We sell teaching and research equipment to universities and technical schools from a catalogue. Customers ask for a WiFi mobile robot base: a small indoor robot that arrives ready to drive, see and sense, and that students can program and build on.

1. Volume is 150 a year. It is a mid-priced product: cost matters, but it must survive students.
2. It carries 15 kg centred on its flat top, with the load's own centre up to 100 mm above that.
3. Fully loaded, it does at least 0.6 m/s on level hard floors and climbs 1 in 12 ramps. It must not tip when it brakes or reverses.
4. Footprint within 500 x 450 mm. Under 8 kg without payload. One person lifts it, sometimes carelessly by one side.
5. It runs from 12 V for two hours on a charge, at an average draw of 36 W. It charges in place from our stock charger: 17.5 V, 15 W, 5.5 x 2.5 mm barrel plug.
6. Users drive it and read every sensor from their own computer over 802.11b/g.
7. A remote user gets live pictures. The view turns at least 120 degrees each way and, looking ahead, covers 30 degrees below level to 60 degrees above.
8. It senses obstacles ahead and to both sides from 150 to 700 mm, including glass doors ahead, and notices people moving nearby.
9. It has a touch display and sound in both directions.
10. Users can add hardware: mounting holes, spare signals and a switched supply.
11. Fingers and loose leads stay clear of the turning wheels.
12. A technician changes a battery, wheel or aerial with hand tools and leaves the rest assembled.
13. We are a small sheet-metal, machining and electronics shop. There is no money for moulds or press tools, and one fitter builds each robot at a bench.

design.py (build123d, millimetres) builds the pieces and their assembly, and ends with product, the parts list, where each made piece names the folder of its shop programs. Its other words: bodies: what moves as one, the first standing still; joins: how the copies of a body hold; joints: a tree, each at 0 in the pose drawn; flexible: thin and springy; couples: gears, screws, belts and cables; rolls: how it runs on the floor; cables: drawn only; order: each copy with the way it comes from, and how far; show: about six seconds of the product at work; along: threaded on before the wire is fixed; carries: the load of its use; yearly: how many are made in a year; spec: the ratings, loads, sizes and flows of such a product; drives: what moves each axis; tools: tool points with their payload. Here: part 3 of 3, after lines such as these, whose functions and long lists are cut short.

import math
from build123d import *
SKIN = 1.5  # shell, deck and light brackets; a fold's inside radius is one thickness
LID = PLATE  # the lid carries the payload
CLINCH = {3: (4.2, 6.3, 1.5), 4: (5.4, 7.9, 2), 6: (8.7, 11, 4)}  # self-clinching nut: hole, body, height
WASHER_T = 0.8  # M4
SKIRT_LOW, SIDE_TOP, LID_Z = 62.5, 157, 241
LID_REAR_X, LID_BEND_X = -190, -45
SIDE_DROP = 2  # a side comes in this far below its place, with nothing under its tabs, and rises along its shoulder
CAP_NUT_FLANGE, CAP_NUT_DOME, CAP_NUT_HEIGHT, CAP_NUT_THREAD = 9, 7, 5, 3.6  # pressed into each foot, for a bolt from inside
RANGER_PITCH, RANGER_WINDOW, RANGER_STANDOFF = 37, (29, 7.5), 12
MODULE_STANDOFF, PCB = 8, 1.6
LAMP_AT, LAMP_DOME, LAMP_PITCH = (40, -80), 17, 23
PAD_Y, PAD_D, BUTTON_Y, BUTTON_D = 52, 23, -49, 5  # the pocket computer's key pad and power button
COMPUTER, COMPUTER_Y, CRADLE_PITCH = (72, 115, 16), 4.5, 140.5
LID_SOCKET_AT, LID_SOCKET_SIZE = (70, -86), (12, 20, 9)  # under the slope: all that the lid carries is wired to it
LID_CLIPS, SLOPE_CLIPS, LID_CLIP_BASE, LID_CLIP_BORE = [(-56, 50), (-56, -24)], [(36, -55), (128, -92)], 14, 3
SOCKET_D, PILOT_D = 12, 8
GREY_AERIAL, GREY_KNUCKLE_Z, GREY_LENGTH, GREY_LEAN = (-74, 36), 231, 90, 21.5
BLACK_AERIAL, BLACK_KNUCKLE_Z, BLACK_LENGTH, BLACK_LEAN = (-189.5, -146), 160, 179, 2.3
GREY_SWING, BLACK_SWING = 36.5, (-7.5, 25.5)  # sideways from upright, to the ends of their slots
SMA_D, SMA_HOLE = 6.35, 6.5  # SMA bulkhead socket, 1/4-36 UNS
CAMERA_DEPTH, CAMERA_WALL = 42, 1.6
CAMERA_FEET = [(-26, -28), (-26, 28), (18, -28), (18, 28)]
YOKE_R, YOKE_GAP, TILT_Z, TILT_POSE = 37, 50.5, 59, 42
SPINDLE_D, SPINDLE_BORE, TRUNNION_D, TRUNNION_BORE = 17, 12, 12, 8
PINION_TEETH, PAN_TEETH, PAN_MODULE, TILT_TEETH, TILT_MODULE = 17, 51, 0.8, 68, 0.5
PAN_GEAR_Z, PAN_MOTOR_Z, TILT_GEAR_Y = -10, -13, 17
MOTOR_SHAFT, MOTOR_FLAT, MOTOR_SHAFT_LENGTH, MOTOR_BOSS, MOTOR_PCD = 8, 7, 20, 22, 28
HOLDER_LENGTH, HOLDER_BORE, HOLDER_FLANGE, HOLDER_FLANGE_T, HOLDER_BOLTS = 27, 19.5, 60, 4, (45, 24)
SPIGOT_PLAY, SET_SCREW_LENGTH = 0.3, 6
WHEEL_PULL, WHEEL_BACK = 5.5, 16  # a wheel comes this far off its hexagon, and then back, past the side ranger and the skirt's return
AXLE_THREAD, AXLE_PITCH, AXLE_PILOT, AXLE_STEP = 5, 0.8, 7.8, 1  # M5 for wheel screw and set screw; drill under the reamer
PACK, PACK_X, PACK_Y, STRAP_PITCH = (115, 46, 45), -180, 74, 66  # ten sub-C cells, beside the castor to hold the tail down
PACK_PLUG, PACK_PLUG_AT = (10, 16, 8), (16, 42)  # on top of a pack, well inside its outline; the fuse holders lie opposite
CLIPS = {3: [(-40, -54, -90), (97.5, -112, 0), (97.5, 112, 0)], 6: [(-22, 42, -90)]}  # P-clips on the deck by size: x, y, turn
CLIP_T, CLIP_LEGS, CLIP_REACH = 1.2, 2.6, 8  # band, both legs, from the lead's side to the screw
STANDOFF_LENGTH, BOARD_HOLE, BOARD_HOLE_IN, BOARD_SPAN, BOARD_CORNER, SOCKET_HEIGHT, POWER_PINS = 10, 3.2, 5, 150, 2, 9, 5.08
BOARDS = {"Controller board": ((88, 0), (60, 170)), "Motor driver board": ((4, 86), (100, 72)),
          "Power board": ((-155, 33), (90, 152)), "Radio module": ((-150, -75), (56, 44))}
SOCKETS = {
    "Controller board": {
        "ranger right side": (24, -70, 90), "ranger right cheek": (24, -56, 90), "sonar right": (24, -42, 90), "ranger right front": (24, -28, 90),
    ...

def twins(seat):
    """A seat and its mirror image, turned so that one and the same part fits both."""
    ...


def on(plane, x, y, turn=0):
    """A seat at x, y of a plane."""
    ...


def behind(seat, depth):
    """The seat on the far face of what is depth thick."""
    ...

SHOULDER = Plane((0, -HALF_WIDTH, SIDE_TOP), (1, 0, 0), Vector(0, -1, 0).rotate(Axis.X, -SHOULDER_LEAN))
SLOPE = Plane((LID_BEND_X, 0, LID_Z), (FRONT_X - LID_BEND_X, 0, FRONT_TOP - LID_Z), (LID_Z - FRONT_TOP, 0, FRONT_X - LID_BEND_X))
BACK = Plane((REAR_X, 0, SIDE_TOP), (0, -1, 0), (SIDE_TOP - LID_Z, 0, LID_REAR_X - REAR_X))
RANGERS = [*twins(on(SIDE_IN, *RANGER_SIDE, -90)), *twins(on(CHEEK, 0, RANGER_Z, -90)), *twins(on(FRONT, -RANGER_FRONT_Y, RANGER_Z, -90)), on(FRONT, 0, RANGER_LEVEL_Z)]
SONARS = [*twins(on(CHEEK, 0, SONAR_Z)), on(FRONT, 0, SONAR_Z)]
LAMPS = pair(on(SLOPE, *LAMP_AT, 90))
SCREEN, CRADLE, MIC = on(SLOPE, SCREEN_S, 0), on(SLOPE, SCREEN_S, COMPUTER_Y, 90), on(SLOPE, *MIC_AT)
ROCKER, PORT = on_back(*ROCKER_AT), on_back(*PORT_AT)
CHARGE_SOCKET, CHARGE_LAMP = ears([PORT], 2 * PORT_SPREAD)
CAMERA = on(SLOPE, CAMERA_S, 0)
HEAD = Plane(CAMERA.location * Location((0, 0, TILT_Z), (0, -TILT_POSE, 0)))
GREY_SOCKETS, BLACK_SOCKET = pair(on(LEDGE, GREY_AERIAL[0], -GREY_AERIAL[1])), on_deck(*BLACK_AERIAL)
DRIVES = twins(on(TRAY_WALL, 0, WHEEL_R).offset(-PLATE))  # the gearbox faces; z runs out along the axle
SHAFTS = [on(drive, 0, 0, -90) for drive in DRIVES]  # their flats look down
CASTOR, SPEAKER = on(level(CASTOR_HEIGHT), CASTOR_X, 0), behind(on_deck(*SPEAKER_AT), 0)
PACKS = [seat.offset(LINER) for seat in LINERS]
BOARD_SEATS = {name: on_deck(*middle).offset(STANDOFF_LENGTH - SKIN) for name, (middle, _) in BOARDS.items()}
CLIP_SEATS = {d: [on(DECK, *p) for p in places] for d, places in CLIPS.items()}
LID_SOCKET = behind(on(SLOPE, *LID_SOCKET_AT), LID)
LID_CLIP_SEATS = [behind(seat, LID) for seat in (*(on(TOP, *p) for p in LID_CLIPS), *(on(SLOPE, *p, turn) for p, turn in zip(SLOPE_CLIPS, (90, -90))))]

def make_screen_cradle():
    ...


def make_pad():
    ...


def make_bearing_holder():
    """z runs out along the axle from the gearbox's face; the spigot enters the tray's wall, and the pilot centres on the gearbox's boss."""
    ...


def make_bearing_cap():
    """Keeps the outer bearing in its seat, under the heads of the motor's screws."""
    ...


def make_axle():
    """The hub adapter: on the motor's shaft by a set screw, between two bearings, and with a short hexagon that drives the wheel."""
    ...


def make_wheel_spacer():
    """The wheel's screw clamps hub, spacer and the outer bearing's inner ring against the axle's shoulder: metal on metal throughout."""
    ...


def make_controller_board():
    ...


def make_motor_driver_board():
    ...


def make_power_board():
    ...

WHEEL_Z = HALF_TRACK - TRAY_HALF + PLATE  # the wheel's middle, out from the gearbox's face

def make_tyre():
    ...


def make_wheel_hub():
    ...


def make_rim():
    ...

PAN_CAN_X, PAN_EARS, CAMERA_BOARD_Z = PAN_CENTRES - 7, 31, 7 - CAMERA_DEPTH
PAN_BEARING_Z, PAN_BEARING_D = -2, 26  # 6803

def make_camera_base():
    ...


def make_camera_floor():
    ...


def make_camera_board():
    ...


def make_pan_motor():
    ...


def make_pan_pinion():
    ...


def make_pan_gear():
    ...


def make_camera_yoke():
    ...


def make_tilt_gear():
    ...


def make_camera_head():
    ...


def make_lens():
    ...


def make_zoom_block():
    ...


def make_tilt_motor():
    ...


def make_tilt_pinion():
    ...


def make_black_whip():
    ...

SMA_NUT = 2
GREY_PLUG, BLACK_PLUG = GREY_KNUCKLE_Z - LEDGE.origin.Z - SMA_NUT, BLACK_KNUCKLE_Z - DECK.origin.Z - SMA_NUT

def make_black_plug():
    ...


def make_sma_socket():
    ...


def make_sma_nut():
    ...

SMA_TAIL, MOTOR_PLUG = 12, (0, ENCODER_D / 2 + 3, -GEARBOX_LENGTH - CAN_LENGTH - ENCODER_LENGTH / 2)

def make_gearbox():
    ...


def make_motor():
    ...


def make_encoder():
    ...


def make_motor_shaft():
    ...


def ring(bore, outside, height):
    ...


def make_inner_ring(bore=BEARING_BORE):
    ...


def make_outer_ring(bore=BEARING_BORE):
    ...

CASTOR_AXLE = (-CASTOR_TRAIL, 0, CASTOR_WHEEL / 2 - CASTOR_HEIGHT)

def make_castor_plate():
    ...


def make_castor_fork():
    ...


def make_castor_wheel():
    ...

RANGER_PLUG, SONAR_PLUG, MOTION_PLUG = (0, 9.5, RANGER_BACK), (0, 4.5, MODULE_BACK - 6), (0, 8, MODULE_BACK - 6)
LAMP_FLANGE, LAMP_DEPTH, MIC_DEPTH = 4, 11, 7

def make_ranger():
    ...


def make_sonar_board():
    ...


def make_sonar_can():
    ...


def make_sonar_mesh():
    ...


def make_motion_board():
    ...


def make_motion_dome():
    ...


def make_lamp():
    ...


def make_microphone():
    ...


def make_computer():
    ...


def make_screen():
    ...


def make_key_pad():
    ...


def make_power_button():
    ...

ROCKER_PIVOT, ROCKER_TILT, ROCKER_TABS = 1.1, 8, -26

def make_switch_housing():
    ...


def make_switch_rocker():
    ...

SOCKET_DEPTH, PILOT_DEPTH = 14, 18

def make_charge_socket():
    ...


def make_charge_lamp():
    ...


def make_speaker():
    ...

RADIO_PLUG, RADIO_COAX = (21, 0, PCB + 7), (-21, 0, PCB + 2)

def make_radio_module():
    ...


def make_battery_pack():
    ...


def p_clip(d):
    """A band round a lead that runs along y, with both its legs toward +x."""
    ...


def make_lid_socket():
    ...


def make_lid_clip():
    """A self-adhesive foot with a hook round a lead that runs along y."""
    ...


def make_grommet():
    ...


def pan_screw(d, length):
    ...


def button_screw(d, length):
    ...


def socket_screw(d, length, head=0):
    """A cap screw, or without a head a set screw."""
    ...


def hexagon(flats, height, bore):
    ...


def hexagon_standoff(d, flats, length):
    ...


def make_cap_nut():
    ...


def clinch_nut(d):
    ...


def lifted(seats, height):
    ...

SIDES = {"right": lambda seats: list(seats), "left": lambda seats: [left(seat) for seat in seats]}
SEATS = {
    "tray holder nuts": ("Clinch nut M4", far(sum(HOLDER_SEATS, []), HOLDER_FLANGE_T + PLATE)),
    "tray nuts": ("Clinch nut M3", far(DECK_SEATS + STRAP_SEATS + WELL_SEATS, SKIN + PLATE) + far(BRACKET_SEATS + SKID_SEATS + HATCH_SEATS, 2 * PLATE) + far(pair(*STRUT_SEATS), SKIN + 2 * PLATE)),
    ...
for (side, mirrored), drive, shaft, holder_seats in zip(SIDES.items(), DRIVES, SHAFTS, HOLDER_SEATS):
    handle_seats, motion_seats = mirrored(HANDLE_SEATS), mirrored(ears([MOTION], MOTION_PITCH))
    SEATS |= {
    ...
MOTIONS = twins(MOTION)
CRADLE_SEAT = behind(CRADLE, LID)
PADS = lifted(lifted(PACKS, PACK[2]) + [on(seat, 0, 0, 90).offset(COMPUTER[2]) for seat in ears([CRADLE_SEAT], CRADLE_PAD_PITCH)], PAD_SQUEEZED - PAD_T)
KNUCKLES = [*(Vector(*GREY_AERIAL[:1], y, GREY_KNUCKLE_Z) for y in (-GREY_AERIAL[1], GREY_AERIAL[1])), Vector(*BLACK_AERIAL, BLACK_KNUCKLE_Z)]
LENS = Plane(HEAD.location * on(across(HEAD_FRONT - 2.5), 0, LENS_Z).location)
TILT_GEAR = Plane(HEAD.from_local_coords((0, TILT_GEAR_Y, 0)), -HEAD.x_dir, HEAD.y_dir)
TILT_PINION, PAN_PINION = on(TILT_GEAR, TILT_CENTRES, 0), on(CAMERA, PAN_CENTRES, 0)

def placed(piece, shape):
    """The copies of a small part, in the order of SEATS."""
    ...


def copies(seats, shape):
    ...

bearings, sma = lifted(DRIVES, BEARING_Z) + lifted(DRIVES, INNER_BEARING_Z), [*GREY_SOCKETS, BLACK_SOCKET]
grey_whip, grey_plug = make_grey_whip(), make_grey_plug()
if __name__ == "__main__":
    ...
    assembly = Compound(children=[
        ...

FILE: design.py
        CRADLE_SEAT.location * make_screen_cradle(),  # Screen cradle-1
        *copies(PADS, make_pad()),  # Pad
        *copies(DRIVES, make_bearing_holder()),  # Bearing holder
        *copies(lifted(DRIVES, HOLDER_LENGTH), make_bearing_cap()),  # Bearing cap
        *copies(SHAFTS, make_axle()),  # Axle
        *copies(lifted(DRIVES, HOLDER_LENGTH), make_wheel_spacer()),  # Wheel spacer
        BOARD_SEATS["Controller board"].location * make_controller_board(),  # Controller board-1
        BOARD_SEATS["Motor driver board"].location * make_motor_driver_board(),  # Motor driver board-1
        BOARD_SEATS["Power board"].location * make_power_board(),  # Power board-1
        BOARD_SEATS["Radio module"].location * make_radio_module(),  # Radio module-1
        *copies(DRIVES, make_gearbox()),  # Gearbox
        *copies(DRIVES, make_motor()),  # Motor
        *copies(DRIVES, make_encoder()),  # Encoder
        *copies(SHAFTS, make_motor_shaft()),  # Motor shaft
        *copies(bearings, make_inner_ring()),  # Bearing inner ring
        *copies(bearings, make_outer_ring()),  # Bearing outer ring
        *copies(lifted(SHAFTS, WHEEL_Z), make_wheel_hub()),  # Wheel hub
        *copies(lifted(SHAFTS, WHEEL_Z), make_rim()),  # Rim
        *copies(lifted(DRIVES, WHEEL_Z), make_tyre()),  # Tyre
        CASTOR.location * make_castor_plate(),  # Castor plate-1
        CASTOR.location * make_castor_fork(),  # Castor fork-1
        CASTOR.location * Location(CASTOR_AXLE, (90, 0, 0)) * make_castor_wheel(),  # Castor wheel-1
        *copies(PACKS, make_battery_pack()),  # Battery pack
        CAMERA.location * make_camera_base(),  # Camera base-1
        CAMERA.location * make_camera_floor(),  # Camera floor-1
        CAMERA.location * make_camera_board(),  # Camera board-1
        CAMERA.location * make_pan_motor(),  # Pan motor-1
        PAN_PINION.location * make_pan_pinion(),  # Pan pinion-1
        CAMERA.location * make_pan_gear(),  # Pan gear-1
        CAMERA.offset(PAN_BEARING_Z).location * make_inner_ring(SPINDLE_D),  # Pan inner ring-1
        CAMERA.offset(PAN_BEARING_Z).location * make_outer_ring(SPINDLE_D),  # Pan outer ring-1
        CAMERA.location * make_camera_yoke(),  # Camera yoke-1
        TILT_GEAR.location * make_tilt_gear(),  # Tilt gear-1
        HEAD.location * make_camera_head(),  # Camera head-1
        LENS.location * make_lens(),  # Lens-1
        LENS.offset(-2).location * make_zoom_block(),  # Zoom block-1
        TILT_PINION.offset(-2.25).location * make_tilt_motor(),  # Tilt motor-1
        TILT_PINION.location * make_tilt_pinion(),  # Tilt pinion-1
        *copies(sma, make_sma_socket()),  # Aerial socket
        *copies(sma, make_sma_nut()),  # Aerial socket nut
        *[Location(knuckle) * grey_plug for knuckle in KNUCKLES[:2]],  # Grey aerial plug
        Location(KNUCKLES[0], (GREY_LEAN, 0, 0)) * grey_whip,  # Grey aerial-1
        Location(KNUCKLES[1]) * grey_whip,  # Grey aerial-2
        Location(KNUCKLES[2]) * make_black_plug(),  # Black aerial plug-1
        Location(KNUCKLES[2], (0, -BLACK_LEAN, 0)) * make_black_whip(),  # Black aerial-1
        *placed("Ranger", make_ranger()),  # Ranger
        *placed("Sonar board", make_sonar_board()),  # Sonar board
        *placed("Sonar can", make_sonar_can()),  # Sonar can
        *placed("Sonar mesh", make_sonar_mesh()),  # Sonar mesh
        *copies(MOTIONS, make_motion_board()),  # Motion sensor board
        *copies(MOTIONS, make_motion_dome()),  # Motion sensor dome
        *copies(LAMPS, make_lamp()),  # Lamp
        MIC.location * make_microphone(),  # Microphone-1
        SPEAKER.location * make_speaker(),  # Speaker-1
        SCREEN.location * make_computer(),  # Pocket computer-1
        SCREEN.location * make_screen(),  # Screen-1
        on(SCREEN, 0, PAD_Y).offset(-LID).location * make_key_pad(),  # Key pad-1
        on(SCREEN, 0, BUTTON_Y).offset(-LID).location * make_power_button(),  # Power button-1
        ROCKER.location * make_switch_housing(),  # Main switch-1
        ROCKER.location * Location((0, 0, ROCKER_PIVOT), (0, -ROCKER_TILT, 0)) * make_switch_rocker(),  # Rocker-1
        CHARGE_SOCKET.offset(SKIN).location * make_charge_socket(),  # Charge socket-1
        behind(CHARGE_SOCKET, SKIN).location * hexagon(14, 4.3, SOCKET_D),  # Charge socket nut-1
        CHARGE_LAMP.offset(SKIN).location * make_charge_lamp(),  # Charge lamp-1
        behind(CHARGE_LAMP, SKIN).location * hexagon(10, 2, PILOT_D),  # Charge lamp nut-1
        *placed("Grommet", make_grommet()),  # Grommet
        LID_SOCKET.location * make_lid_socket(),  # Lid socket-1
        *placed("Cable clip", make_lid_clip()),  # Cable clip
        *placed("P-clip 3", p_clip(3)),  # P-clip 3
        *placed("P-clip 6", p_clip(6)),  # P-clip 6
        *placed("Clinch nut M3", clinch_nut(3)),  # Clinch nut M3
        *placed("Clinch nut M4", clinch_nut(4)),  # Clinch nut M4
        *placed("Clinch nut M6", clinch_nut(6)),  # Clinch nut M6
        *placed("Standoff", ring(3, CLINCH[3][0], STANDOFF_LENGTH)),  # Standoff
        *placed("Hexagon standoff M2x8", hexagon_standoff(2, 4, MODULE_STANDOFF)),  # Hexagon standoff M2x8
        *placed("Hexagon standoff M3x12", hexagon_standoff(3, 5.5, RANGER_STANDOFF)),  # Hexagon standoff M3x12
        *placed("Screw M2x5", pan_screw(2, 5)),  # Screw M2x5
        *placed("Screw M3x6", pan_screw(3, 6)),  # Screw M3x6
        *placed("Screw M3x8", pan_screw(3, 8)),  # Screw M3x8
        *placed("Screw M3x35", socket_screw(3, 35, 5.5)),  # Screw M3x35
        *placed("Screw M4x6", button_screw(4, 6)),  # Screw M4x6
        *placed("Screw M4x8", button_screw(4, 8)),  # Screw M4x8
        *placed("Screw M4x10", button_screw(4, 10)),  # Screw M4x10
        *placed("Screw M5x10", button_screw(5, 10)),  # Screw M5x10
        *placed("Screw M6x10", button_screw(6, 10)),  # Screw M6x10
        *placed("Set screw", socket_screw(AXLE_THREAD, SET_SCREW_LENGTH)),  # Set screw
        *placed("Cap nut M4", make_cap_nut()),  # Cap nut M4
        *placed("Washer M4", ring(4.3, 9, WASHER_T)),  # Washer M4
    ])


# ======== The product

def named(role):
    """The names of the copies that have this role in SEATS."""
    piece, seats = SEATS[role]
    before = sum(len(s) for name, s in list(SEATS.values())[:list(SEATS).index(role)] if name == piece)
    return [f"{piece}-{before + k + 1}" for k in range(len(seats))]


def put(names, way=(0, 0, 1), travel=60):
    return {"put": names.split(", ") if isinstance(names, str) else names, "from": [round(v, 6) for v in way], "travel": travel}


def fit(*roles, travel=25):
    """Steps that bring small parts along their own axes, those of one direction together."""
    steps = []
    for role in roles:
        ways = {}
        for name, seat in zip(named(role), SEATS[role][1]):
            ways.setdefault(tuple(round(v, 6) + 0 for v in seat.z_dir), []).append(name)
        steps += [put(names, way, travel) for way, names in ways.items()]
    return steps


def stand_off(sensor):
    """Steps that screw a sensor's standoffs to their panel, one direction at a time."""
    return [step for both in zip(fit(f"{sensor} standoffs", travel=10), fit(f"{sensor} screws", travel=10)) for step in both]


def pressed(role, host):
    return [[name, host, "press"] for name in named(role)]


def drive_steps(k, side):
    out = DRIVES[k - 1].z_dir
    axle = [put(f"Axle-{k}"), *(put(f"Bearing outer ring-{n}, Bearing inner ring-{n}", way, 30) for n, way in ((k, out), (k + 2, -out)))]
    unit = [put(f"Gearbox-{k}, Motor-{k}, Encoder-{k}, Motor shaft-{k}"), put(f"Bearing holder-{k}", out, 25), {"group": f"{side} axle", "steps": axle}, put(f"@{side} axle", out, 30),
            put(f"Bearing cap-{k}", out, 25), *fit(f"{side} motor screws", travel=40)]
    return [{"group": f"{side} drive", "steps": unit}, put(f"@{side} drive", out, 130), *fit(f"{side} holder screws", f"{side} set screw")]


def wheel_steps(k, side):
    """A wheel goes on through the open side, the way that it comes off in service: skirts, rangers and lid stay in place."""
    out, back = DRIVES[k - 1].z_dir, Vector(-WHEEL_BACK, 0, 0)
    return [put(f"Wheel spacer-{k}", out, 60), {"put": [f"Wheel hub-{k}", f"Rim-{k}", f"Tyre-{k}"], "path": [list(out * WHEEL_PULL), list(out * WHEEL_PULL + back), list(out * 60 + back)]},
            *fit(f"{side} wheel screw")]


def panel_steps(k, side):
    """A side is built on the bench with its handle and sensor. It slides in under lid and strut, and comes off by outside screws alone, for a wheel, the aerials or the lid's plug."""
    out, aside, low = twins(SHOULDER)[k - 1].z_dir, DRIVES[k - 1].z_dir, Vector(0, 0, -SIDE_DROP)
    handle = [put(f"Handle-{k}"), *fit(f"{side} handle nuts", travel=5)]
    panel = [put(f"{side.capitalize()} panel-1"), *fit(f"{side} panel nuts", travel=5), {"group": f"{side} handle", "steps": handle}, put(f"@{side} handle", out, 20), *fit(f"{side} handle bolts"),
             *stand_off(f"{side} motion"), put(f"Motion sensor board-{k}, Motion sensor dome-{k}", -out, 25), *fit(f"{side} motion back screws"),
             put(f"Side lip-{k}", -aside, 25)]
    return [{"group": f"{side} side", "steps": panel}, {"put": [f"@{side} side"], "path": [list(aside * SIDE_DROP + low), list(aside * 26 + low), list(aside * 80 + (40, 0, 20))]},
            *fit(f"{side} panel screws", f"{side} top screws", f"{side} slope screws")]


def sonar_step(k):
    return put([f"Sonar board-{k}", *(f"Sonar {part}-{2 * k - i}" for part in ("can", "mesh") for i in (1, 0))], -SONARS[k - 1].z_dir, 25)


PAN_PARTS = ["Camera yoke-1", "Pan gear-1", "Pan inner ring-1", "Tilt gear-1"]
TILT_PARTS = ["Camera head-1", "Lens-1", "Zoom block-1", "Tilt motor-1"]
CAMERA_PARTS = ["Camera base-1", "Camera floor-1", "Camera board-1", "Pan motor-1", "Pan outer ring-1", "Pan pinion-1", "Tilt pinion-1", *PAN_PARTS, *TILT_PARTS]
DOWNWARD, N = (0, 0, -1), SLOPE.z_dir
ORDER = [
    put("Tray-1"), *fit("tray holder nuts", "tray nuts"),
    {"group": "castor bracket", "steps": [put("Castor bracket-1"), *fit("bracket nuts")]}, put("@castor bracket", DOWNWARD, 30), *fit("bracket screws"),
    put("Castor plate-1, Castor fork-1, Castor wheel-1", DOWNWARD, 30),
    *({"put": named("castor screws")[k::2], "path": [[0, 0, -30], [0, way * 140, -30]]} for k, way in enumerate((-1, 1))),
    put("Skid-1", DOWNWARD, 30), *fit("skid screws"),
    *({"group": f"{side} guard", "steps": [put(f"{side.capitalize()} guard-1"), put(f"Guard lip-{k}", DOWNWARD)]} for k, side in enumerate(SIDES, 1)),
    put("@right guard", DOWNWARD), put("@left guard", DOWNWARD), *fit("guard screws"),
    *drive_steps(1, "right"), *drive_steps(2, "left"),
    *({"group": f"strap {k}", "steps": [put(f"Battery strap-{k}"), put(f"Pad-{k}", DOWNWARD)]} for k in (1, 2)),
    put("@strap 1", travel=80), put("@strap 2", travel=80), *fit("strap screws"),
    {"group": "deck", "steps": [put("Deck-1"), *fit("deck nuts", "clip nuts"), put(named("grommets"), travel=6), put(named("standoffs"), DOWNWARD, 15), put("Speaker-1"),
                                put("Aerial socket-3", DOWNWARD, 15), put("Aerial socket nut-3"), put([f"{name}-1" for name in BOARDS]), *fit("board screws"),
                                *fit(*(f"clips {d}" for d in CLIPS), "clip washers", "clip screws")]},
    put("@deck"), *fit("deck screws"),
    put("Strut-1, Strut-2"), *fit("strut screws"), put("Black aerial plug-1, Black aerial-1", travel=20),
    {"group": "camera", "steps": [put("Camera shelf-1"), put("Aerial socket-1, Aerial socket-2", DOWNWARD, 15), put("Aerial socket nut-1, Aerial socket nut-2"),
                                  put(CAMERA_PARTS, N), *fit("camera screws", travel=12)]},
    put("@camera"), *fit("shelf screws", travel=10),
    {"group": "front", "steps": [put("Front skirt-1"), *fit("front skirt nuts", travel=5), *stand_off("ranger"), *stand_off("sonar"),
                                 *(put([name], -seat.z_dir, 25) for name, seat in zip(named("rangers"), RANGERS)), *fit("ranger back screws", travel=10),
                                 *map(sonar_step, (1, 2, 3)), *fit("sonar back screws", travel=10)]},
    put("@front", (1, 0, 0), 100),
    {"group": "rear", "steps": [put("Rear skirt-1"), *fit("rear skirt nuts", travel=5)]}, put("@rear", (-1, 0, 0), 180), *fit("skirt screws"),
    {"group": "rear cover", "steps": [put("Rear cover-1"), *fit("rear cover nuts", travel=5), put("Main switch-1, Rocker-1", BACK.z_dir, 30), put("Port plate-1", BACK.z_dir),
                                      put("Charge socket-1, Charge lamp-1", BACK.z_dir, 25), put("Charge socket nut-1, Charge lamp nut-1", -BACK.z_dir, 25)]},
    put("@rear cover", Vector(0, 0, 1).rotate(Axis.Y, -BLACK_LEAN), 200), *fit("back screws"),
    {"group": "lid", "steps": [put("Lid-1"), put("Lamp-1, Lamp-2", -N, 15), *fit("lamp screws"), put("Microphone-1", N, 15), put("Lid socket-1", -N, 15), *fit("lid clips"),
                               {"group": "cradle", "steps": [put("Screen cradle-1"), *fit("cradle nuts"), put("Pad-3, Pad-4", N), put("Pocket computer-1, Screen-1, Key pad-1, Power button-1", N, 25)]},
                               put("@cradle", -N, 30), *fit("cradle screws")]},
    put("@lid", N, 140), *fit("lid screws"),
    put("Grey aerial plug-1, Grey aerial-1"), put("Grey aerial plug-2, Grey aerial-2"),  # tightened through the open sides
    *wheel_steps(1, "right"), *wheel_steps(2, "left"), *panel_steps(1, "right"), *panel_steps(2, "left"),
    *({"group": f"pack {k}", "steps": [put(f"Battery liner-{k}"), put(f"Battery pack-{k}")]} for k in (1, 2)),
    put("@pack 1", DOWNWARD, 58), put("@pack 2", DOWNWARD, 58), put("Battery cover-1, Battery cover-2", DOWNWARD, 10), *fit("hatch screws"),
]


def lead(d, finish, *corners, bodies=()):
    """A cable along straight runs from corner to corner, bent at three and a half diameters. bodies: what carries each corner, if not the frame."""
    points, bodies = [Vector(p) for p in corners], bodies or ["frame"] * len(corners)
    ways = [(b - a).normalized() for a, b in zip(points, points[1:])]
    through = [(bodies[0], points[0], ways[0])]
    for body, p, a, b in zip(bodies[1:], points[1:], ways, ways[1:]):
        reach = 3.5 * d * math.tan(math.radians(a.get_angle(b)) / 2)
        bend = [(body, p - a * reach, a), (body, p + b * reach, b)] if reach > 0.3 else [(body, p, b)]
        through += [point for point in bend if (point[1] - through[-1][1]).length > 0.5]
    through.append((bodies[-1], points[-1], ways[-1]))
    return {"d": d, "finish": finish, "through": [[body, [round(v, 2) for v in p], [round(v, 3) for v in way]] for body, p, way in through]}


def plug(board, name, height, pin=0):
    """The last two corners of a cable that comes down into a board's socket; pin: how far along the socket from its middle."""
    p = on(BOARD_SEATS[f"{board} board"], *SOCKETS[f"{board} board"][name]).from_local_coords((pin, 0, PCB + SOCKET_HEIGHT))
    return Vector(p.X, p.Y, height), p


def tail(seat, point, length):
    """The first two corners of a cable that leaves the back of a part."""
    p = seat.from_local_coords(point)
    return p, p - seat.z_dir * length


def riser(corners, height):
    return *corners, Vector(corners[-1].X, corners[-1].Y, height)


def coil(d, turns, corner, first, second, onward):
    """The corners of a lead's slack: from a corner it winds the first way and then the second, and moves onward by so much a turn."""
    ways, corners = [Vector(way) * k for k in (1, -1) for way in (first, second)], [Vector(corner)]
    for k in range(round(4 * turns) - 1):
        corners.append(corners[-1] + ways[k % 4] * 7 * d + Vector(onward) / 4)
    return corners


def pack_lead(side, seat, *by):
    """Plus, thermistor and minus in one sleeve, straight up from the pack's plug; its loop lets the pack down through the floor."""
    start, inward = seat.from_local_coords((*PACK_PLUG_AT, PACK[2] + PACK_PLUG[2])), (0, math.copysign(1, -seat.origin.Y), 0)
    loop = coil(5, 1, (start.X, start.Y, PACK_LOOP_Z), inward, DOWNWARD, (-9, 0, 0))
    return lead(5, RETURN, start, *riser(loop, HIGH), *by, *plug("Power", f"pack {side}", HIGH))


def clipped(d, k=0, reach=20):
    """The straight run of a lead through a P-clip."""
    return [CLIP_SEATS[d][k].from_local_coords((0, y, d / 2 + CLIP_T)) for y in (-reach, reach)]


def hooked(k):
    """The straight run of a lead through a clip under the lid."""
    return [LID_CLIP_SEATS[k].from_local_coords((0, y, CLIP_T + LID_CLIP_BORE / 2)) for y in (-10, 10)]


def lid_pin(x, y):
    """The last two corners of a lead that enters the lid's socket at x, y: in its rear, its front or its inner end."""
    p = LID_SOCKET.from_local_coords((x, y, LID_SOCKET_SIZE[2] / 2))
    return p + (LID_SOCKET.x_dir * math.copysign(10, x) if x else LID_SOCKET.y_dir * math.copysign(18, y)), p


def lamp_tail(seat):
    return [seat.from_local_coords((0, -LAMP_DOME / 2 - y, 2.5 - LAMP_DEPTH)) for y in (0, 4)]


LOOM, HIGH, HEAVY, PACK_LOOP_Z = 161, 167, 178, 153  # heights of the signal, supply and battery leads
SIGNAL, POWER, RETURN, COAX = "grey plastic", "red plastic", "black plastic", "black plastic"
RANGER_NAMES = ["right side", "left side", "right cheek", "left cheek", "right front", "left front", "middle"]
RADIO = BOARD_SEATS["Radio module"]
camera_point = lambda x, y, z: CAMERA.from_local_coords((x, y, z))
CABLES = [
    *(lead(2.2, SIGNAL, *tail(seat, RANGER_PLUG, 20), *clipped(3, k, 12)[::way], *plug("Controller", f"ranger {name}", HIGH + 3)) for name, seat, k, way in zip(RANGER_NAMES, RANGERS, (1, 2), (1, -1))),

    *(lead(2.2, SIGNAL, *riser(tail(seat, RANGER_PLUG, 9), LOOM - 3), *plug("Controller", f"ranger {name}", LOOM - 3)) for name, seat in zip(RANGER_NAMES[2:], RANGERS[2:])),
    *(lead(2.4, SIGNAL, *tail(seat, SONAR_PLUG, 9), *plug("Controller", f"sonar {name}", LOOM)) for name, seat in zip(("right", "left", "middle"), SONARS)),
    *(lead(2.2, SIGNAL, *tail(seat, MOTION_PLUG, 6), *coil(2.2, 3.25, (64, way * 104, 174), DOWNWARD, (0, way, 0), (5, 0, 0)), *plug("Controller", f"motion {side}", HIGH)) for side, seat, way in zip(SIDES, MOTIONS, (-1, 1))),
    lead(2, "green plastic", lamp_tail(LAMPS[0])[0], *lid_pin(-6, -6)),
    lead(2, "green plastic", *lamp_tail(LAMPS[1]), (-56, 80, 234), *hooked(0), *hooked(1), (-56, -55, 234), *hooked(2), *lid_pin(0, -10)),
    *(lead(1.2, finish, *(p + (-k, k, 0) for p in (*tail(MIC, (0, 0, -MIC_DEPTH), 9), Vector(112, -92, 182), *hooked(3))), *lid_pin(6, 6 - k)) for finish, k in ((POWER, -0.7), (RETURN, 0.7))),
    lead(2.4, RETURN, *tail(SCREEN, (-30, -36, -LID - COMPUTER[2]), 13), (56, -80, 198), *lid_pin(6, -3)),
    lead(4, SIGNAL, LID_SOCKET.from_local_coords((0, 0, LID_SOCKET_SIZE[2])), *coil(4, 4, (12, -88, 146), (0, -1, 0), (0, 0, 1), (8, 0, 0)), *plug("Controller", "lid", HIGH + 7)),
    lead(2, SIGNAL, *tail(SPEAKER, (0, -9, -3.1), 28), *plug("Controller", "speaker", LOOM)),
    lead(3, SIGNAL, *riser([RADIO.from_local_coords(RADIO_PLUG)], LOOM), (-95, -54, LOOM), *clipped(3), (30, -54, LOOM), *plug("Controller", "radio", LOOM)),
    lead(1.8, COAX, *riser([RADIO.from_local_coords(RADIO_COAX)], 152), (-214, -105, 152), (-214, -130, 152), (-212, -132, 104), (*BLACK_AERIAL, 104), BLACK_SOCKET.offset(-SMA_TAIL).origin),
    *(lead(1.8, COAX, *tail(CAMERA, (-26, y, CAMERA_BOARD_Z - 5), 18), *tail(seat, (0, 0, -SMA_TAIL), 13)[::-1]) for y, seat in zip((-9, 9), GREY_SOCKETS)),
    lead(3, POWER, *tail(CAMERA, (6, 0, CAMERA_BOARD_Z - 5), 17), *plug("Power", "camera", HIGH)),
    *(lead(4, POWER, *riser([drive.from_local_coords(MOTOR_PLUG) - (3, 0, 0)], HIGH - 3), *plug("Motor driver", f"motor {side}", HIGH - 3)) for side, drive in zip(SIDES, DRIVES)),
    *(lead(2.8, SIGNAL, *riser([drive.from_local_coords(MOTOR_PLUG) + (3, 0, 0)], LOOM - 2), *plug("Controller", f"encoder {side}", LOOM - 2)) for side, drive in zip(SIDES, DRIVES)),
    pack_lead("right", PACKS[0]), pack_lead("left", PACKS[1], (-155, 80, HIGH)),
    *(lead(d, POWER, *tail(ROCKER, (*tab_at, ROCKER_TABS), 9), *plug("Power", "switch", height, k * POWER_PINS))
      for k, d, height, tab_at in ((-1.5, 2.4, HEAVY, (10, 5.5)), (-0.5, 1.2, LOOM, (10, -5.5)), (0.5, 1.2, HIGH, (0, -5.5)), (1.5, 2.4, HEAVY, (0, 5.5)))),
    lead(3, POWER, *tail(CHARGE_SOCKET, (0, 0, SKIN - SOCKET_DEPTH - 4.5), 14), *plug("Power", "charger", HEAVY)),
    lead(2, RETURN, *tail(CHARGE_LAMP, (0, 0, SKIN - PILOT_DEPTH), 10), *plug("Power", "charge lamp", HEAVY)),
    *(lead(2.4, finish, *plug("Power", "drive", height, k * POWER_PINS)[::-1], (-102, 56, height), *plug("Motor driver", "supply", height, k * POWER_PINS))
      for k, finish, height in ((-0.5, POWER, HEAVY + 4), (0.5, RETURN, HEAVY))),
    lead(6, SIGNAL, *plug("Power", "logic", HIGH + 5)[::-1], (-84, 54, HIGH + 5), *clipped(6), (22, 54, LOOM + 3), *plug("Controller", "power", HEAVY + 5)),
    lead(4.8, SIGNAL, *plug("Motor driver", "control", HIGH)[::-1], *plug("Controller", "driver", HIGH)),
    lead(1.6, COAX, camera_point(0, 0, CAMERA_BOARD_Z + 1.2), camera_point(0, 0, -14), camera_point(0, 0, 12), camera_point(0, -31.5, 12), camera_point(0, -31.5, TILT_Z), camera_point(0, -12, TILT_Z),
         bodies=["frame", "frame", "yoke", "yoke", "yoke", "head"]),
]


def made(folder, material, finish, **more):
    return {"folder": folder, "material": material, "finish": finish, **more}


def unit(name, **parts):
    """The pieces of one bought unit: material, finish, grams and, if it has any, threads."""
    return {piece.replace("_", " "): {"bought": name, **dict(zip(("material", "finish", "grams", "threads"), data))} for piece, data in parts.items()}


def thread(male, d, pitch, z0, z1, x=0, y=0):
    return {"male": male, "d": d, "pitch": pitch, "from": [x, y, z0], "to": [x, y, z1]}


def hinge(name, base, moves, seat, axis=None, **more):
    return {"name": name, "type": "hinge", "on": base, "moves": moves, "at": list(seat.origin), "axis": list(axis or seat.z_dir), **more}


ALLOY, ORANGE, SILVER, WHITE, BLACK = "aluminium 5052-H32", "#ee3c08 paint", "#a6abaa paint", "white plastic", "black plastic"
MOTOR_HOLE, SMA_PITCH = MOTOR_PCD / 2 * math.sqrt(0.5), 0.706
PAN_RATIO, TILT_RATIO = PAN_TEETH / PINION_TEETH, TILT_TEETH / PINION_TEETH

product = {
    "name": "WiFi mobile development robot base",
    "yearly": 150,
    "pieces": {
        "Lid": made("lid", ALLOY, SILVER),
        "Right panel": made("right_panel", ALLOY, ORANGE),
        "Left panel": made("left_panel", ALLOY, ORANGE),
        "Front skirt": made("front_skirt", ALLOY, ORANGE),
        "Rear skirt": made("rear_skirt", ALLOY, ORANGE),
        "Rear cover": made("rear_cover", ALLOY, ORANGE),
        "Port plate": made("port_plate", ALLOY, SILVER),
        "Handle": made("handle", ALLOY, "aluminium"),
        "Tray": made("tray", ALLOY, "aluminium"),
        "Deck": made("deck", ALLOY, "aluminium"),
        "Strut": made("strut", ALLOY, "aluminium"),
        "Castor bracket": made("castor_bracket", ALLOY, "aluminium"),
        "Skid": made("skid", ALLOY, "aluminium"),
        "Right guard": made("right_guard", ALLOY, "aluminium"),
        "Left guard": made("left_guard", ALLOY, "aluminium"),
        "Camera shelf": made("camera_shelf", ALLOY, "aluminium"),
        "Battery strap": made("battery_strap", ALLOY, "aluminium"),
        "Battery liner": made("battery_liner", "PC V0", BLACK),
        "Battery cover": made("battery_cover", ALLOY, "aluminium"),
        "Screen cradle": made("screen_cradle", ALLOY, "aluminium"),
        "Pad": made("pad", "foam", "black foam"),
        "Bearing holder": made("bearing_holder", "aluminium 6061-T6", "aluminium"),
        "Bearing cap": made("bearing_cap", ALLOY, "aluminium"),
        "Axle": made("axle", "stainless steel 303", "stainless steel"),
        "Wheel spacer": made("wheel_spacer", "stainless steel 303", "stainless steel"),
        "Controller board": made("controller_board", "FR4", "green"),
        "Motor driver board": made("motor_driver_board", "FR4", "green"),
        "Power board": made("power_board", "FR4", "green"),
        **unit("planetary gear motor 36 mm, 12 V 2 A, 51:1, 80 rpm at 1.5 N m, optical encoder 800 counts",
               Gearbox=("steel", "steel", 182, [thread(False, 3, 0.5, 0, -7, i * MOTOR_HOLE, j * MOTOR_HOLE) for i in (-1, 1) for j in (-1, 1)]),
               Motor=("zinc steel", "zinc steel", 215), Encoder=("ABS", BLACK, 12), Motor_shaft=("steel C45", "steel", 11)),
        "Bearing inner ring": {"bought": "BEARING 6801"},
        "Bearing outer ring": {"bought": "BEARING 6801"},
        **unit("wheel 178 x 30, treaded semi-pneumatic tyre, moulded-in aluminium hub with a 10 mm hexagon socket",
               Wheel_hub=("aluminium 6061-T6", "aluminium", 12), Rim=("PA6-GF30", "#9aa3ab plastic", 142), Tyre=("rubber", "black rubber", 170)),
        **unit("ball-race plate castor with a 50 mm rubber wheel, 74 high, rated 40 kg", Castor_plate=("zinc steel", "zinc steel", 86), Castor_fork=("zinc steel", "zinc steel", 93), Castor_wheel=("rubber", "black rubber", 33)),
        **unit("NiMH battery pack 12 V 3800 mAh, ten sub-C cells, with a 15 A blade fuse in each pole, thermal cut-out, thermistor and keyed plug", Battery_pack=("steel cells in PVC sleeve", WHITE, 620)),
        **unit("pan-tilt-zoom WiFi network camera 12 V 6 W, 10x zoom, with its stepper motors and gears",
               Camera_base=("ABS", WHITE, 35), Camera_floor=("ABS", WHITE, 10, [thread(False, 3, 0.5, -CAMERA_DEPTH, 6 - CAMERA_DEPTH, *p) for p in CAMERA_FEET]),
               Camera_board=("FR4", "green", 35), Pan_motor=("zinc steel", "zinc steel", 32), Pan_pinion=("acetal (POM)", WHITE, 2), Pan_gear=("acetal (POM)", WHITE, 8),
               Pan_inner_ring=("steel", "steel", 3), Pan_outer_ring=("steel", "steel", 5), Camera_yoke=("ABS", WHITE, 38), Tilt_gear=("acetal (POM)", WHITE, 3),
               Camera_head=("ABS", WHITE, 25), Lens=("glass", "#0c0c10 plastic", 2), Zoom_block=("PC and glass", BLACK, 40), Tilt_motor=("zinc steel", "zinc steel", 16), Tilt_pinion=("brass", "brass", 2)),
        **unit("802.11b/g radio module 5 V 1.5 W, two serial channels", Radio_module=("FR4", "green", 18)),
        **unit("SMA bulkhead socket with nut, on its pigtail", Aerial_socket=("brass", "gold", 4, [thread(True, SMA_D, SMA_PITCH, 0, 9)]), Aerial_socket_nut=("brass", "gold", 0.4, [thread(False, SMA_D, SMA_PITCH, 0, SMA_NUT)])),
        **unit("2.4 GHz swivel aerial 2 dBi, SMA", Grey_aerial_plug=("TPE on brass", "#66747c plastic", 4, [thread(False, SMA_D, SMA_PITCH, -GREY_PLUG, 7.5 - GREY_PLUG)]), Grey_aerial=("TPE", "#66747c plastic", 6)),
        **unit("2.4 GHz swivel aerial 5 dBi, SMA", Black_aerial_plug=("TPE on brass", BLACK, 6, [thread(False, SMA_D, SMA_PITCH, -BLACK_PLUG, 7.5 - BLACK_PLUG)]), Black_aerial=("TPE", BLACK, 16)),
        **unit("infrared distance sensor 10 to 80 cm, 5 V 0.15 W", Ranger=("ABS", BLACK, 3.6)),
        **unit("ultrasonic range sensor module 40 kHz, 5 V 0.1 W", Sonar_board=("FR4", "#0c2014 plastic", 6), Sonar_can=("aluminium", "aluminium", 2), Sonar_mesh=("steel mesh", BLACK, 0.1)),
        **unit("pyroelectric motion sensor module 5 V 0.01 W", Motion_sensor_board=("FR4", "green", 6), Motion_sensor_dome=("HDPE", "#dcdfe4 plastic", 2)),
        **unit("green LED dome lamp 17 mm, 5 V 0.1 W, flange with two M2 inserts", Lamp=("PC", "#10e048 plastic", 3, [thread(False, 2, 0.4, -LID, -LID - LAMP_FLANGE, i * LAMP_PITCH / 2) for i in (-1, 1)])),
        **unit("electret microphone in a snap-in rubber holder", Microphone=("rubber", "black rubber", 1.2)),
        **unit("small loudspeaker 28 x 5, 8 ohm, 1 W", Speaker=("zinc steel", "zinc steel", 5.5)),
        **unit("pocket computer 5 V 2 W with 3.5 inch 320 x 240 touch screen", Pocket_computer=("ABS", BLACK, 125), Screen=("glass", "#93a7bb plastic", 20), Key_pad=("ABS", "chrome", 1), Power_button=("ABS", "chrome", 0.1)),
        **unit("main switch with a red rocker, 32 x 25, snap-in, 2-pole, 16 A", Main_switch=("PA6", BLACK, 12), Rocker=("PC", "#d8141c plastic", 4)),
        **unit("charger jack for a 5.5 mm barrel plug, M12 bush, 24 V 5 A", Charge_socket=("PA6", BLACK, 2.6, [thread(True, SOCKET_D, 1, -SOCKET_DEPTH, 0)]), Charge_socket_nut=("brass", "nickel", 2, [thread(False, SOCKET_D, 1, 0, 4.3)])),
        **unit("red LED in an M8 bezel with its resistor, 18 V 0.2 W", Charge_lamp=("brass", "nickel", 4.2, [thread(True, PILOT_D, 0.75, -16, 0)]), Charge_lamp_nut=("brass", "nickel", 0.6, [thread(False, PILOT_D, 0.75, 0, 2)])),
        **{f"{place} lip": {"bought": f"self-adhesive rubber strip 15 x 2, {length} mm", "material": "rubber", "finish": "black rubber", "grams": grams, "flexible": True}
           for place, length, grams in (("Guard", 360, 12.8), ("Side", 200, 7.2))},
        "Grommet": {"bought": "rubber grommet for a 20 mm hole, 20 x 15, 1.5 mm panel", "material": "rubber", "finish": "black rubber", "grams": 1.9, "flexible": True},
        **{f"P-clip {d}": {"bought": f"nylon P-clip {d} mm, 10 wide, M4, black", "material": "PA6", "finish": BLACK, "grams": 0.6, "flexible": True} for d in CLIPS},
        **unit("self-adhesive cable clip 14 x 14, for leads to 3 mm, nylon", Cable_clip=("PA6", WHITE, 0.4)),
        **unit("keyed wire-to-wire socket, 8-way, 2 A, with latch, on a self-adhesive foot", Lid_socket=("PA6", WHITE, 3)),
        **unit("hexagon standoff M2 x 8, female-female, 4 across flats, brass", Hexagon_standoff_M2x8=("brass", "brass", 0.8, [thread(False, 2, 0.4, z, MODULE_STANDOFF / 2) for z in (0, MODULE_STANDOFF)])),
        **unit("hexagon standoff M3 x 12, female-female, 5.5 across flats, brass", Hexagon_standoff_M3x12=("brass", "brass", 2.11, [thread(False, 3, 0.5, z, RANGER_STANDOFF / 2) for z in (0, RANGER_STANDOFF)])),
        **unit("self-clinching cap nut M4, closed end, knurled shank for a 5.4 mm hole", Cap_nut_M4=("steel", "zinc steel", 1.4, [thread(False, 4, 0.7, -0.9, CAP_NUT_THREAD)])),
        **{f"Clinch nut M{d}": {"bought": f"CLINCH M{d}"} for d in CLINCH},
        **{f"Screw {size}": {"bought": f"ISO7045 {size}"} for size in ("M2x5", "M3x6", "M3x8")},
        **{f"Screw {size}": {"bought": f"ISO7380 {size}"} for size in ("M4x6", "M4x8", "M4x10", "M5x10", "M6x10")},
        "Screw M3x35": {"bought": "ISO4762 M3x35"},
        "Set screw": {"bought": "ISO4026 M5x6"},
        "Washer M4": {"bought": "ISO7089 M4"},
        "Standoff": {"bought": "STANDOFF M3x10"},
    },
    "bodies": {
        "frame": ["Tray-1"],
        **{f"{side} wheel": [*(f"{piece}-{k}" for piece in ("Tyre", "Rim", "Wheel hub", "Wheel spacer", "Axle", "Motor shaft", "Bearing inner ring")), f"Bearing inner ring-{k + 2}",
                             *named(f"{side} set screw"), *named(f"{side} wheel screw")]
           for k, side in enumerate(SIDES, 1)},
        "castor fork": ["Castor fork-1"], "castor wheel": ["Castor wheel-1"],
        "yoke": PAN_PARTS, "head": TILT_PARTS, "pan pinion": ["Pan pinion-1"], "tilt pinion": ["Tilt pinion-1"], "rocker": ["Rocker-1"],
        "right aerial": ["Grey aerial-1"], "left aerial": ["Grey aerial-2"], "radio aerial": ["Black aerial-1"],
    },
    "joins": [  # screws in clinch nuts, standoffs, gearboxes and axles also have threadlocker, and pads and liners are self-adhesive
        *pressed("tray holder nuts", "Tray-1"), *pressed("tray nuts", "Tray-1"), *pressed("bracket nuts", "Castor bracket-1"),
        *pressed("deck nuts", "Deck-1"), *pressed("clip nuts", "Deck-1"), *pressed("standoffs", "Deck-1"), *pressed("front skirt nuts", "Front skirt-1"),
        *pressed("rear skirt nuts", "Rear skirt-1"), *pressed("rear cover nuts", "Rear cover-1"), *pressed("cradle nuts", "Screen cradle-1"),
        *pressed("right panel nuts", "Right panel-1"), *pressed("left panel nuts", "Left panel-1"), *pressed("right handle nuts", "Handle-1"), *pressed("left handle nuts", "Handle-2"),
        *([name, "Lid-1", "glue"] for name in ("Lid socket-1", *named("lid clips"))),
        *([f"Pad-{k}", host, "glue"] for k, host in enumerate(("Battery strap-1", "Battery strap-2", "Screen cradle-1", "Screen cradle-1"), 1)),
        *([f"Battery liner-{k}", f"Battery pack-{k}", "glue"] for k in (1, 2)),
        *([f"{place} lip-{k}", f"{side} {host}-1", "glue"] for place, host in (("Guard", "guard"), ("Side", "panel")) for k, side in enumerate(("Right", "Left"), 1)),
        *([name, "Deck-1", "snap"] for name in named("grommets")),
        ["Speaker-1", "Deck-1", "glue"], ["Microphone-1", "Lid-1", "snap"], ["Main switch-1", "Rear cover-1", "snap"],
    ],
    "joints": [
        *(hinge(f"{side} wheel", "frame", f"{side} wheel", drive.offset(WHEEL_Z), (0, 1, 0)) for side, drive in zip(SIDES, DRIVES)),
        hinge("castor swivel", "frame", "castor fork", CASTOR),
        hinge("castor wheel", "castor fork", "castor wheel", Plane(CASTOR.from_local_coords(CASTOR_AXLE), z_dir=(0, 1, 0))),
        hinge("pan", "frame", "yoke", CAMERA, range=[-135, 135]),
        hinge("tilt", "yoke", "head", HEAD, (0, -1, 0), range=[-45 - TILT_POSE, 90 - TILT_POSE]),
        hinge("pan pinion", "frame", "pan pinion", PAN_PINION.offset(PAN_MOTOR_Z)),
        hinge("tilt pinion", "head", "tilt pinion", TILT_PINION, (0, -1, 0)),
        hinge("main switch", "frame", "rocker", ROCKER.offset(ROCKER_PIVOT), ROCKER.y_dir, range=[0, 2 * ROCKER_TILT], holds_by=["Main switch-1", "Rocker-1"]),
        # The aerials' friction knuckles also turn about their plugs
        *(hinge(f"{side} aerial", "frame", f"{side} aerial", Plane(KNUCKLES[k - 1]), (1, 0, 0), range=[-GREY_SWING - lean, GREY_SWING - lean], holds_by=[f"Grey aerial plug-{k}", f"Grey aerial-{k}"])
          for k, (side, lean) in enumerate(zip(SIDES, (GREY_LEAN, 0)), 1)),
        hinge("radio aerial", "frame", "radio aerial", Plane(KNUCKLES[2]), (1, 0, 0), range=list(BLACK_SWING), holds_by=["Black aerial plug-1", "Black aerial-1"]),
    ],
    "couples": [
        {"follows": "pan pinion", "drive": "pan", "ratio": -PAN_RATIO, "between": ["Pan pinion-1", "Pan gear-1"]},
        {"follows": "tilt pinion", "drive": "tilt", "ratio": TILT_RATIO, "between": ["Tilt pinion-1", "Tilt gear-1"]},
    ],
    "drives": [  # a wheel's speed is at its rated torque; its peak is the driver's current limit, which astern and in braking follows the load
        *({"joint": f"{side} wheel", "by": [f"Gearbox-{k}", f"Motor shaft-{k}"], "rated": 1.5, "peak": 3.9, "speed": 485} for k, side in enumerate(SIDES, 1)),
        {"joint": "pan", "by": ["Pan motor-1", "Pan pinion-1"], "rated": 0.04, "peak": 0.06, "speed": 90},  # 16:1 in the stepper, 3:1 at the spindle
        {"joint": "tilt", "by": ["Tilt motor-1", "Tilt pinion-1"], "rated": 0.03, "peak": 0.045, "speed": 60},  # 12:1 in the stepper, 4:1 at the trunnion
    ],
    "tools": [{"on": "Lid-1", "at": [(LID_REAR_X + LID_BEND_X) / 2, 0, LID_Z], "payload_kg": 15}],
    "rolls": {"along": [1, 0, 0], "wheels": [["right wheel", "Tyre-1"], ["left wheel", "Tyre-2"], ["castor wheel", "Castor wheel-1"]]},
    # Rails and leads; a lead with several cores is drawn as one cable, without its plugs
    # Battery, 12 V (15 V full), 14 A peak: two packs on sleeved 1.5 mm2 leads, each to its own selector on the power board, then the main switch. Minus is tied to the deck there.
    #   Each pack stands in an insulating liner and is fused 15 A in both poles, so that any short through the chassis has a fuse in its loop.
    # Drive, 12 V 11 A peak: power board to motor driver; one H-bridge and one two-core lead for each gearmotor, 2 A rated. No brakes: the bridges short the motors.
    #   The motors face opposite ways, so the left socket has its poles the other way round: in both bridges, current out of leg A drives ahead.
    #   Comparators chop each motor at 5.5 A ahead. Astern and in braking the limit follows the load, which the controller weighs by current and acceleration as it pulls away:
    #   1.15 N m empty, 0.09 more for each kg, 2.5 at most. With the load's centre 100 above the flat lid's middle the castor lifts at 1.6 empty, 2.1 with 5 kg, 2.8 with 10 and 3.5 with 15.
    # Logic, 5 V 0.4 A, fused: from either pack through the main switch's second pole and a cut-off at 10 V, or from the charger; feeds controller, radio and encoders. The cut-off also opens both selectors, whatever the controller asks.
    # Camera, 12 V 0.5 A, fused, switched by program: a 9 to 18 V converter to the camera's board, which drives its two steppers; one lead runs through spindle and trunnion to zoom block and tilt motor.
    # Sensors, 5 V 1.5 A, fused, switched by program: to the controller, and in three fused branches to the shell's sensors, to the lid's socket (computer, lamps, microphone) and to the spare ports; each has its own store.
    # Payload, 10 to 17 V 1 A, fused, switched by program: a spare socket on the power board.
    # Controller inputs: two encoders, seven rangers, three sonars, two motion sensors, the microphone, motor currents, each pack's volts and thermistor; outputs: driver, lamps, speaker, radio, screen.
    #   The motion sensors and the six spare analogue inputs take 0 to 5 V, through dividers.
    # Charger, 17.5 V 15 W (0.86 A), fused: rear socket to the logic (0.14 A), the charge lamp, two current sources of 0.33 A and, while the main switch is on, the three outlets.
    #   Plugged in, camera and sensors run from the charger and take nothing from the packs (0.82 A in all); the controller runs the current sources only on what the outlets leave.
    #   With the outlets or the switch off, both packs charge together (0.81 A in all), in 16 hours from flat.
    # Three coaxial pigtails reach the aerials. The coiled leads let the lid be laid beside the robot, and a side be drawn off before its sensor is unplugged.
    "cables": CABLES,
    "order": ORDER,
    "show": [
        {"move": {"roll": 450}, "seconds": 1.5},
        {"move": {"pan": -75, "tilt": -25}, "seconds": 1},
        {"move": {"pan": 75, "tilt": 25}, "seconds": 1.7},
        {"move": {"pan": 0, "tilt": 0, "castor swivel": 180}, "seconds": 1},
        {"move": {"roll": 0}, "seconds": 1.3},
    ],
    "carries": [{"on": ["Lid-1"], "newtons": 147}],
    "spec": {"size": [430, 380, None], "grams": 7400, "volts": 12, "watts": 36, "run_hours": 2},
}
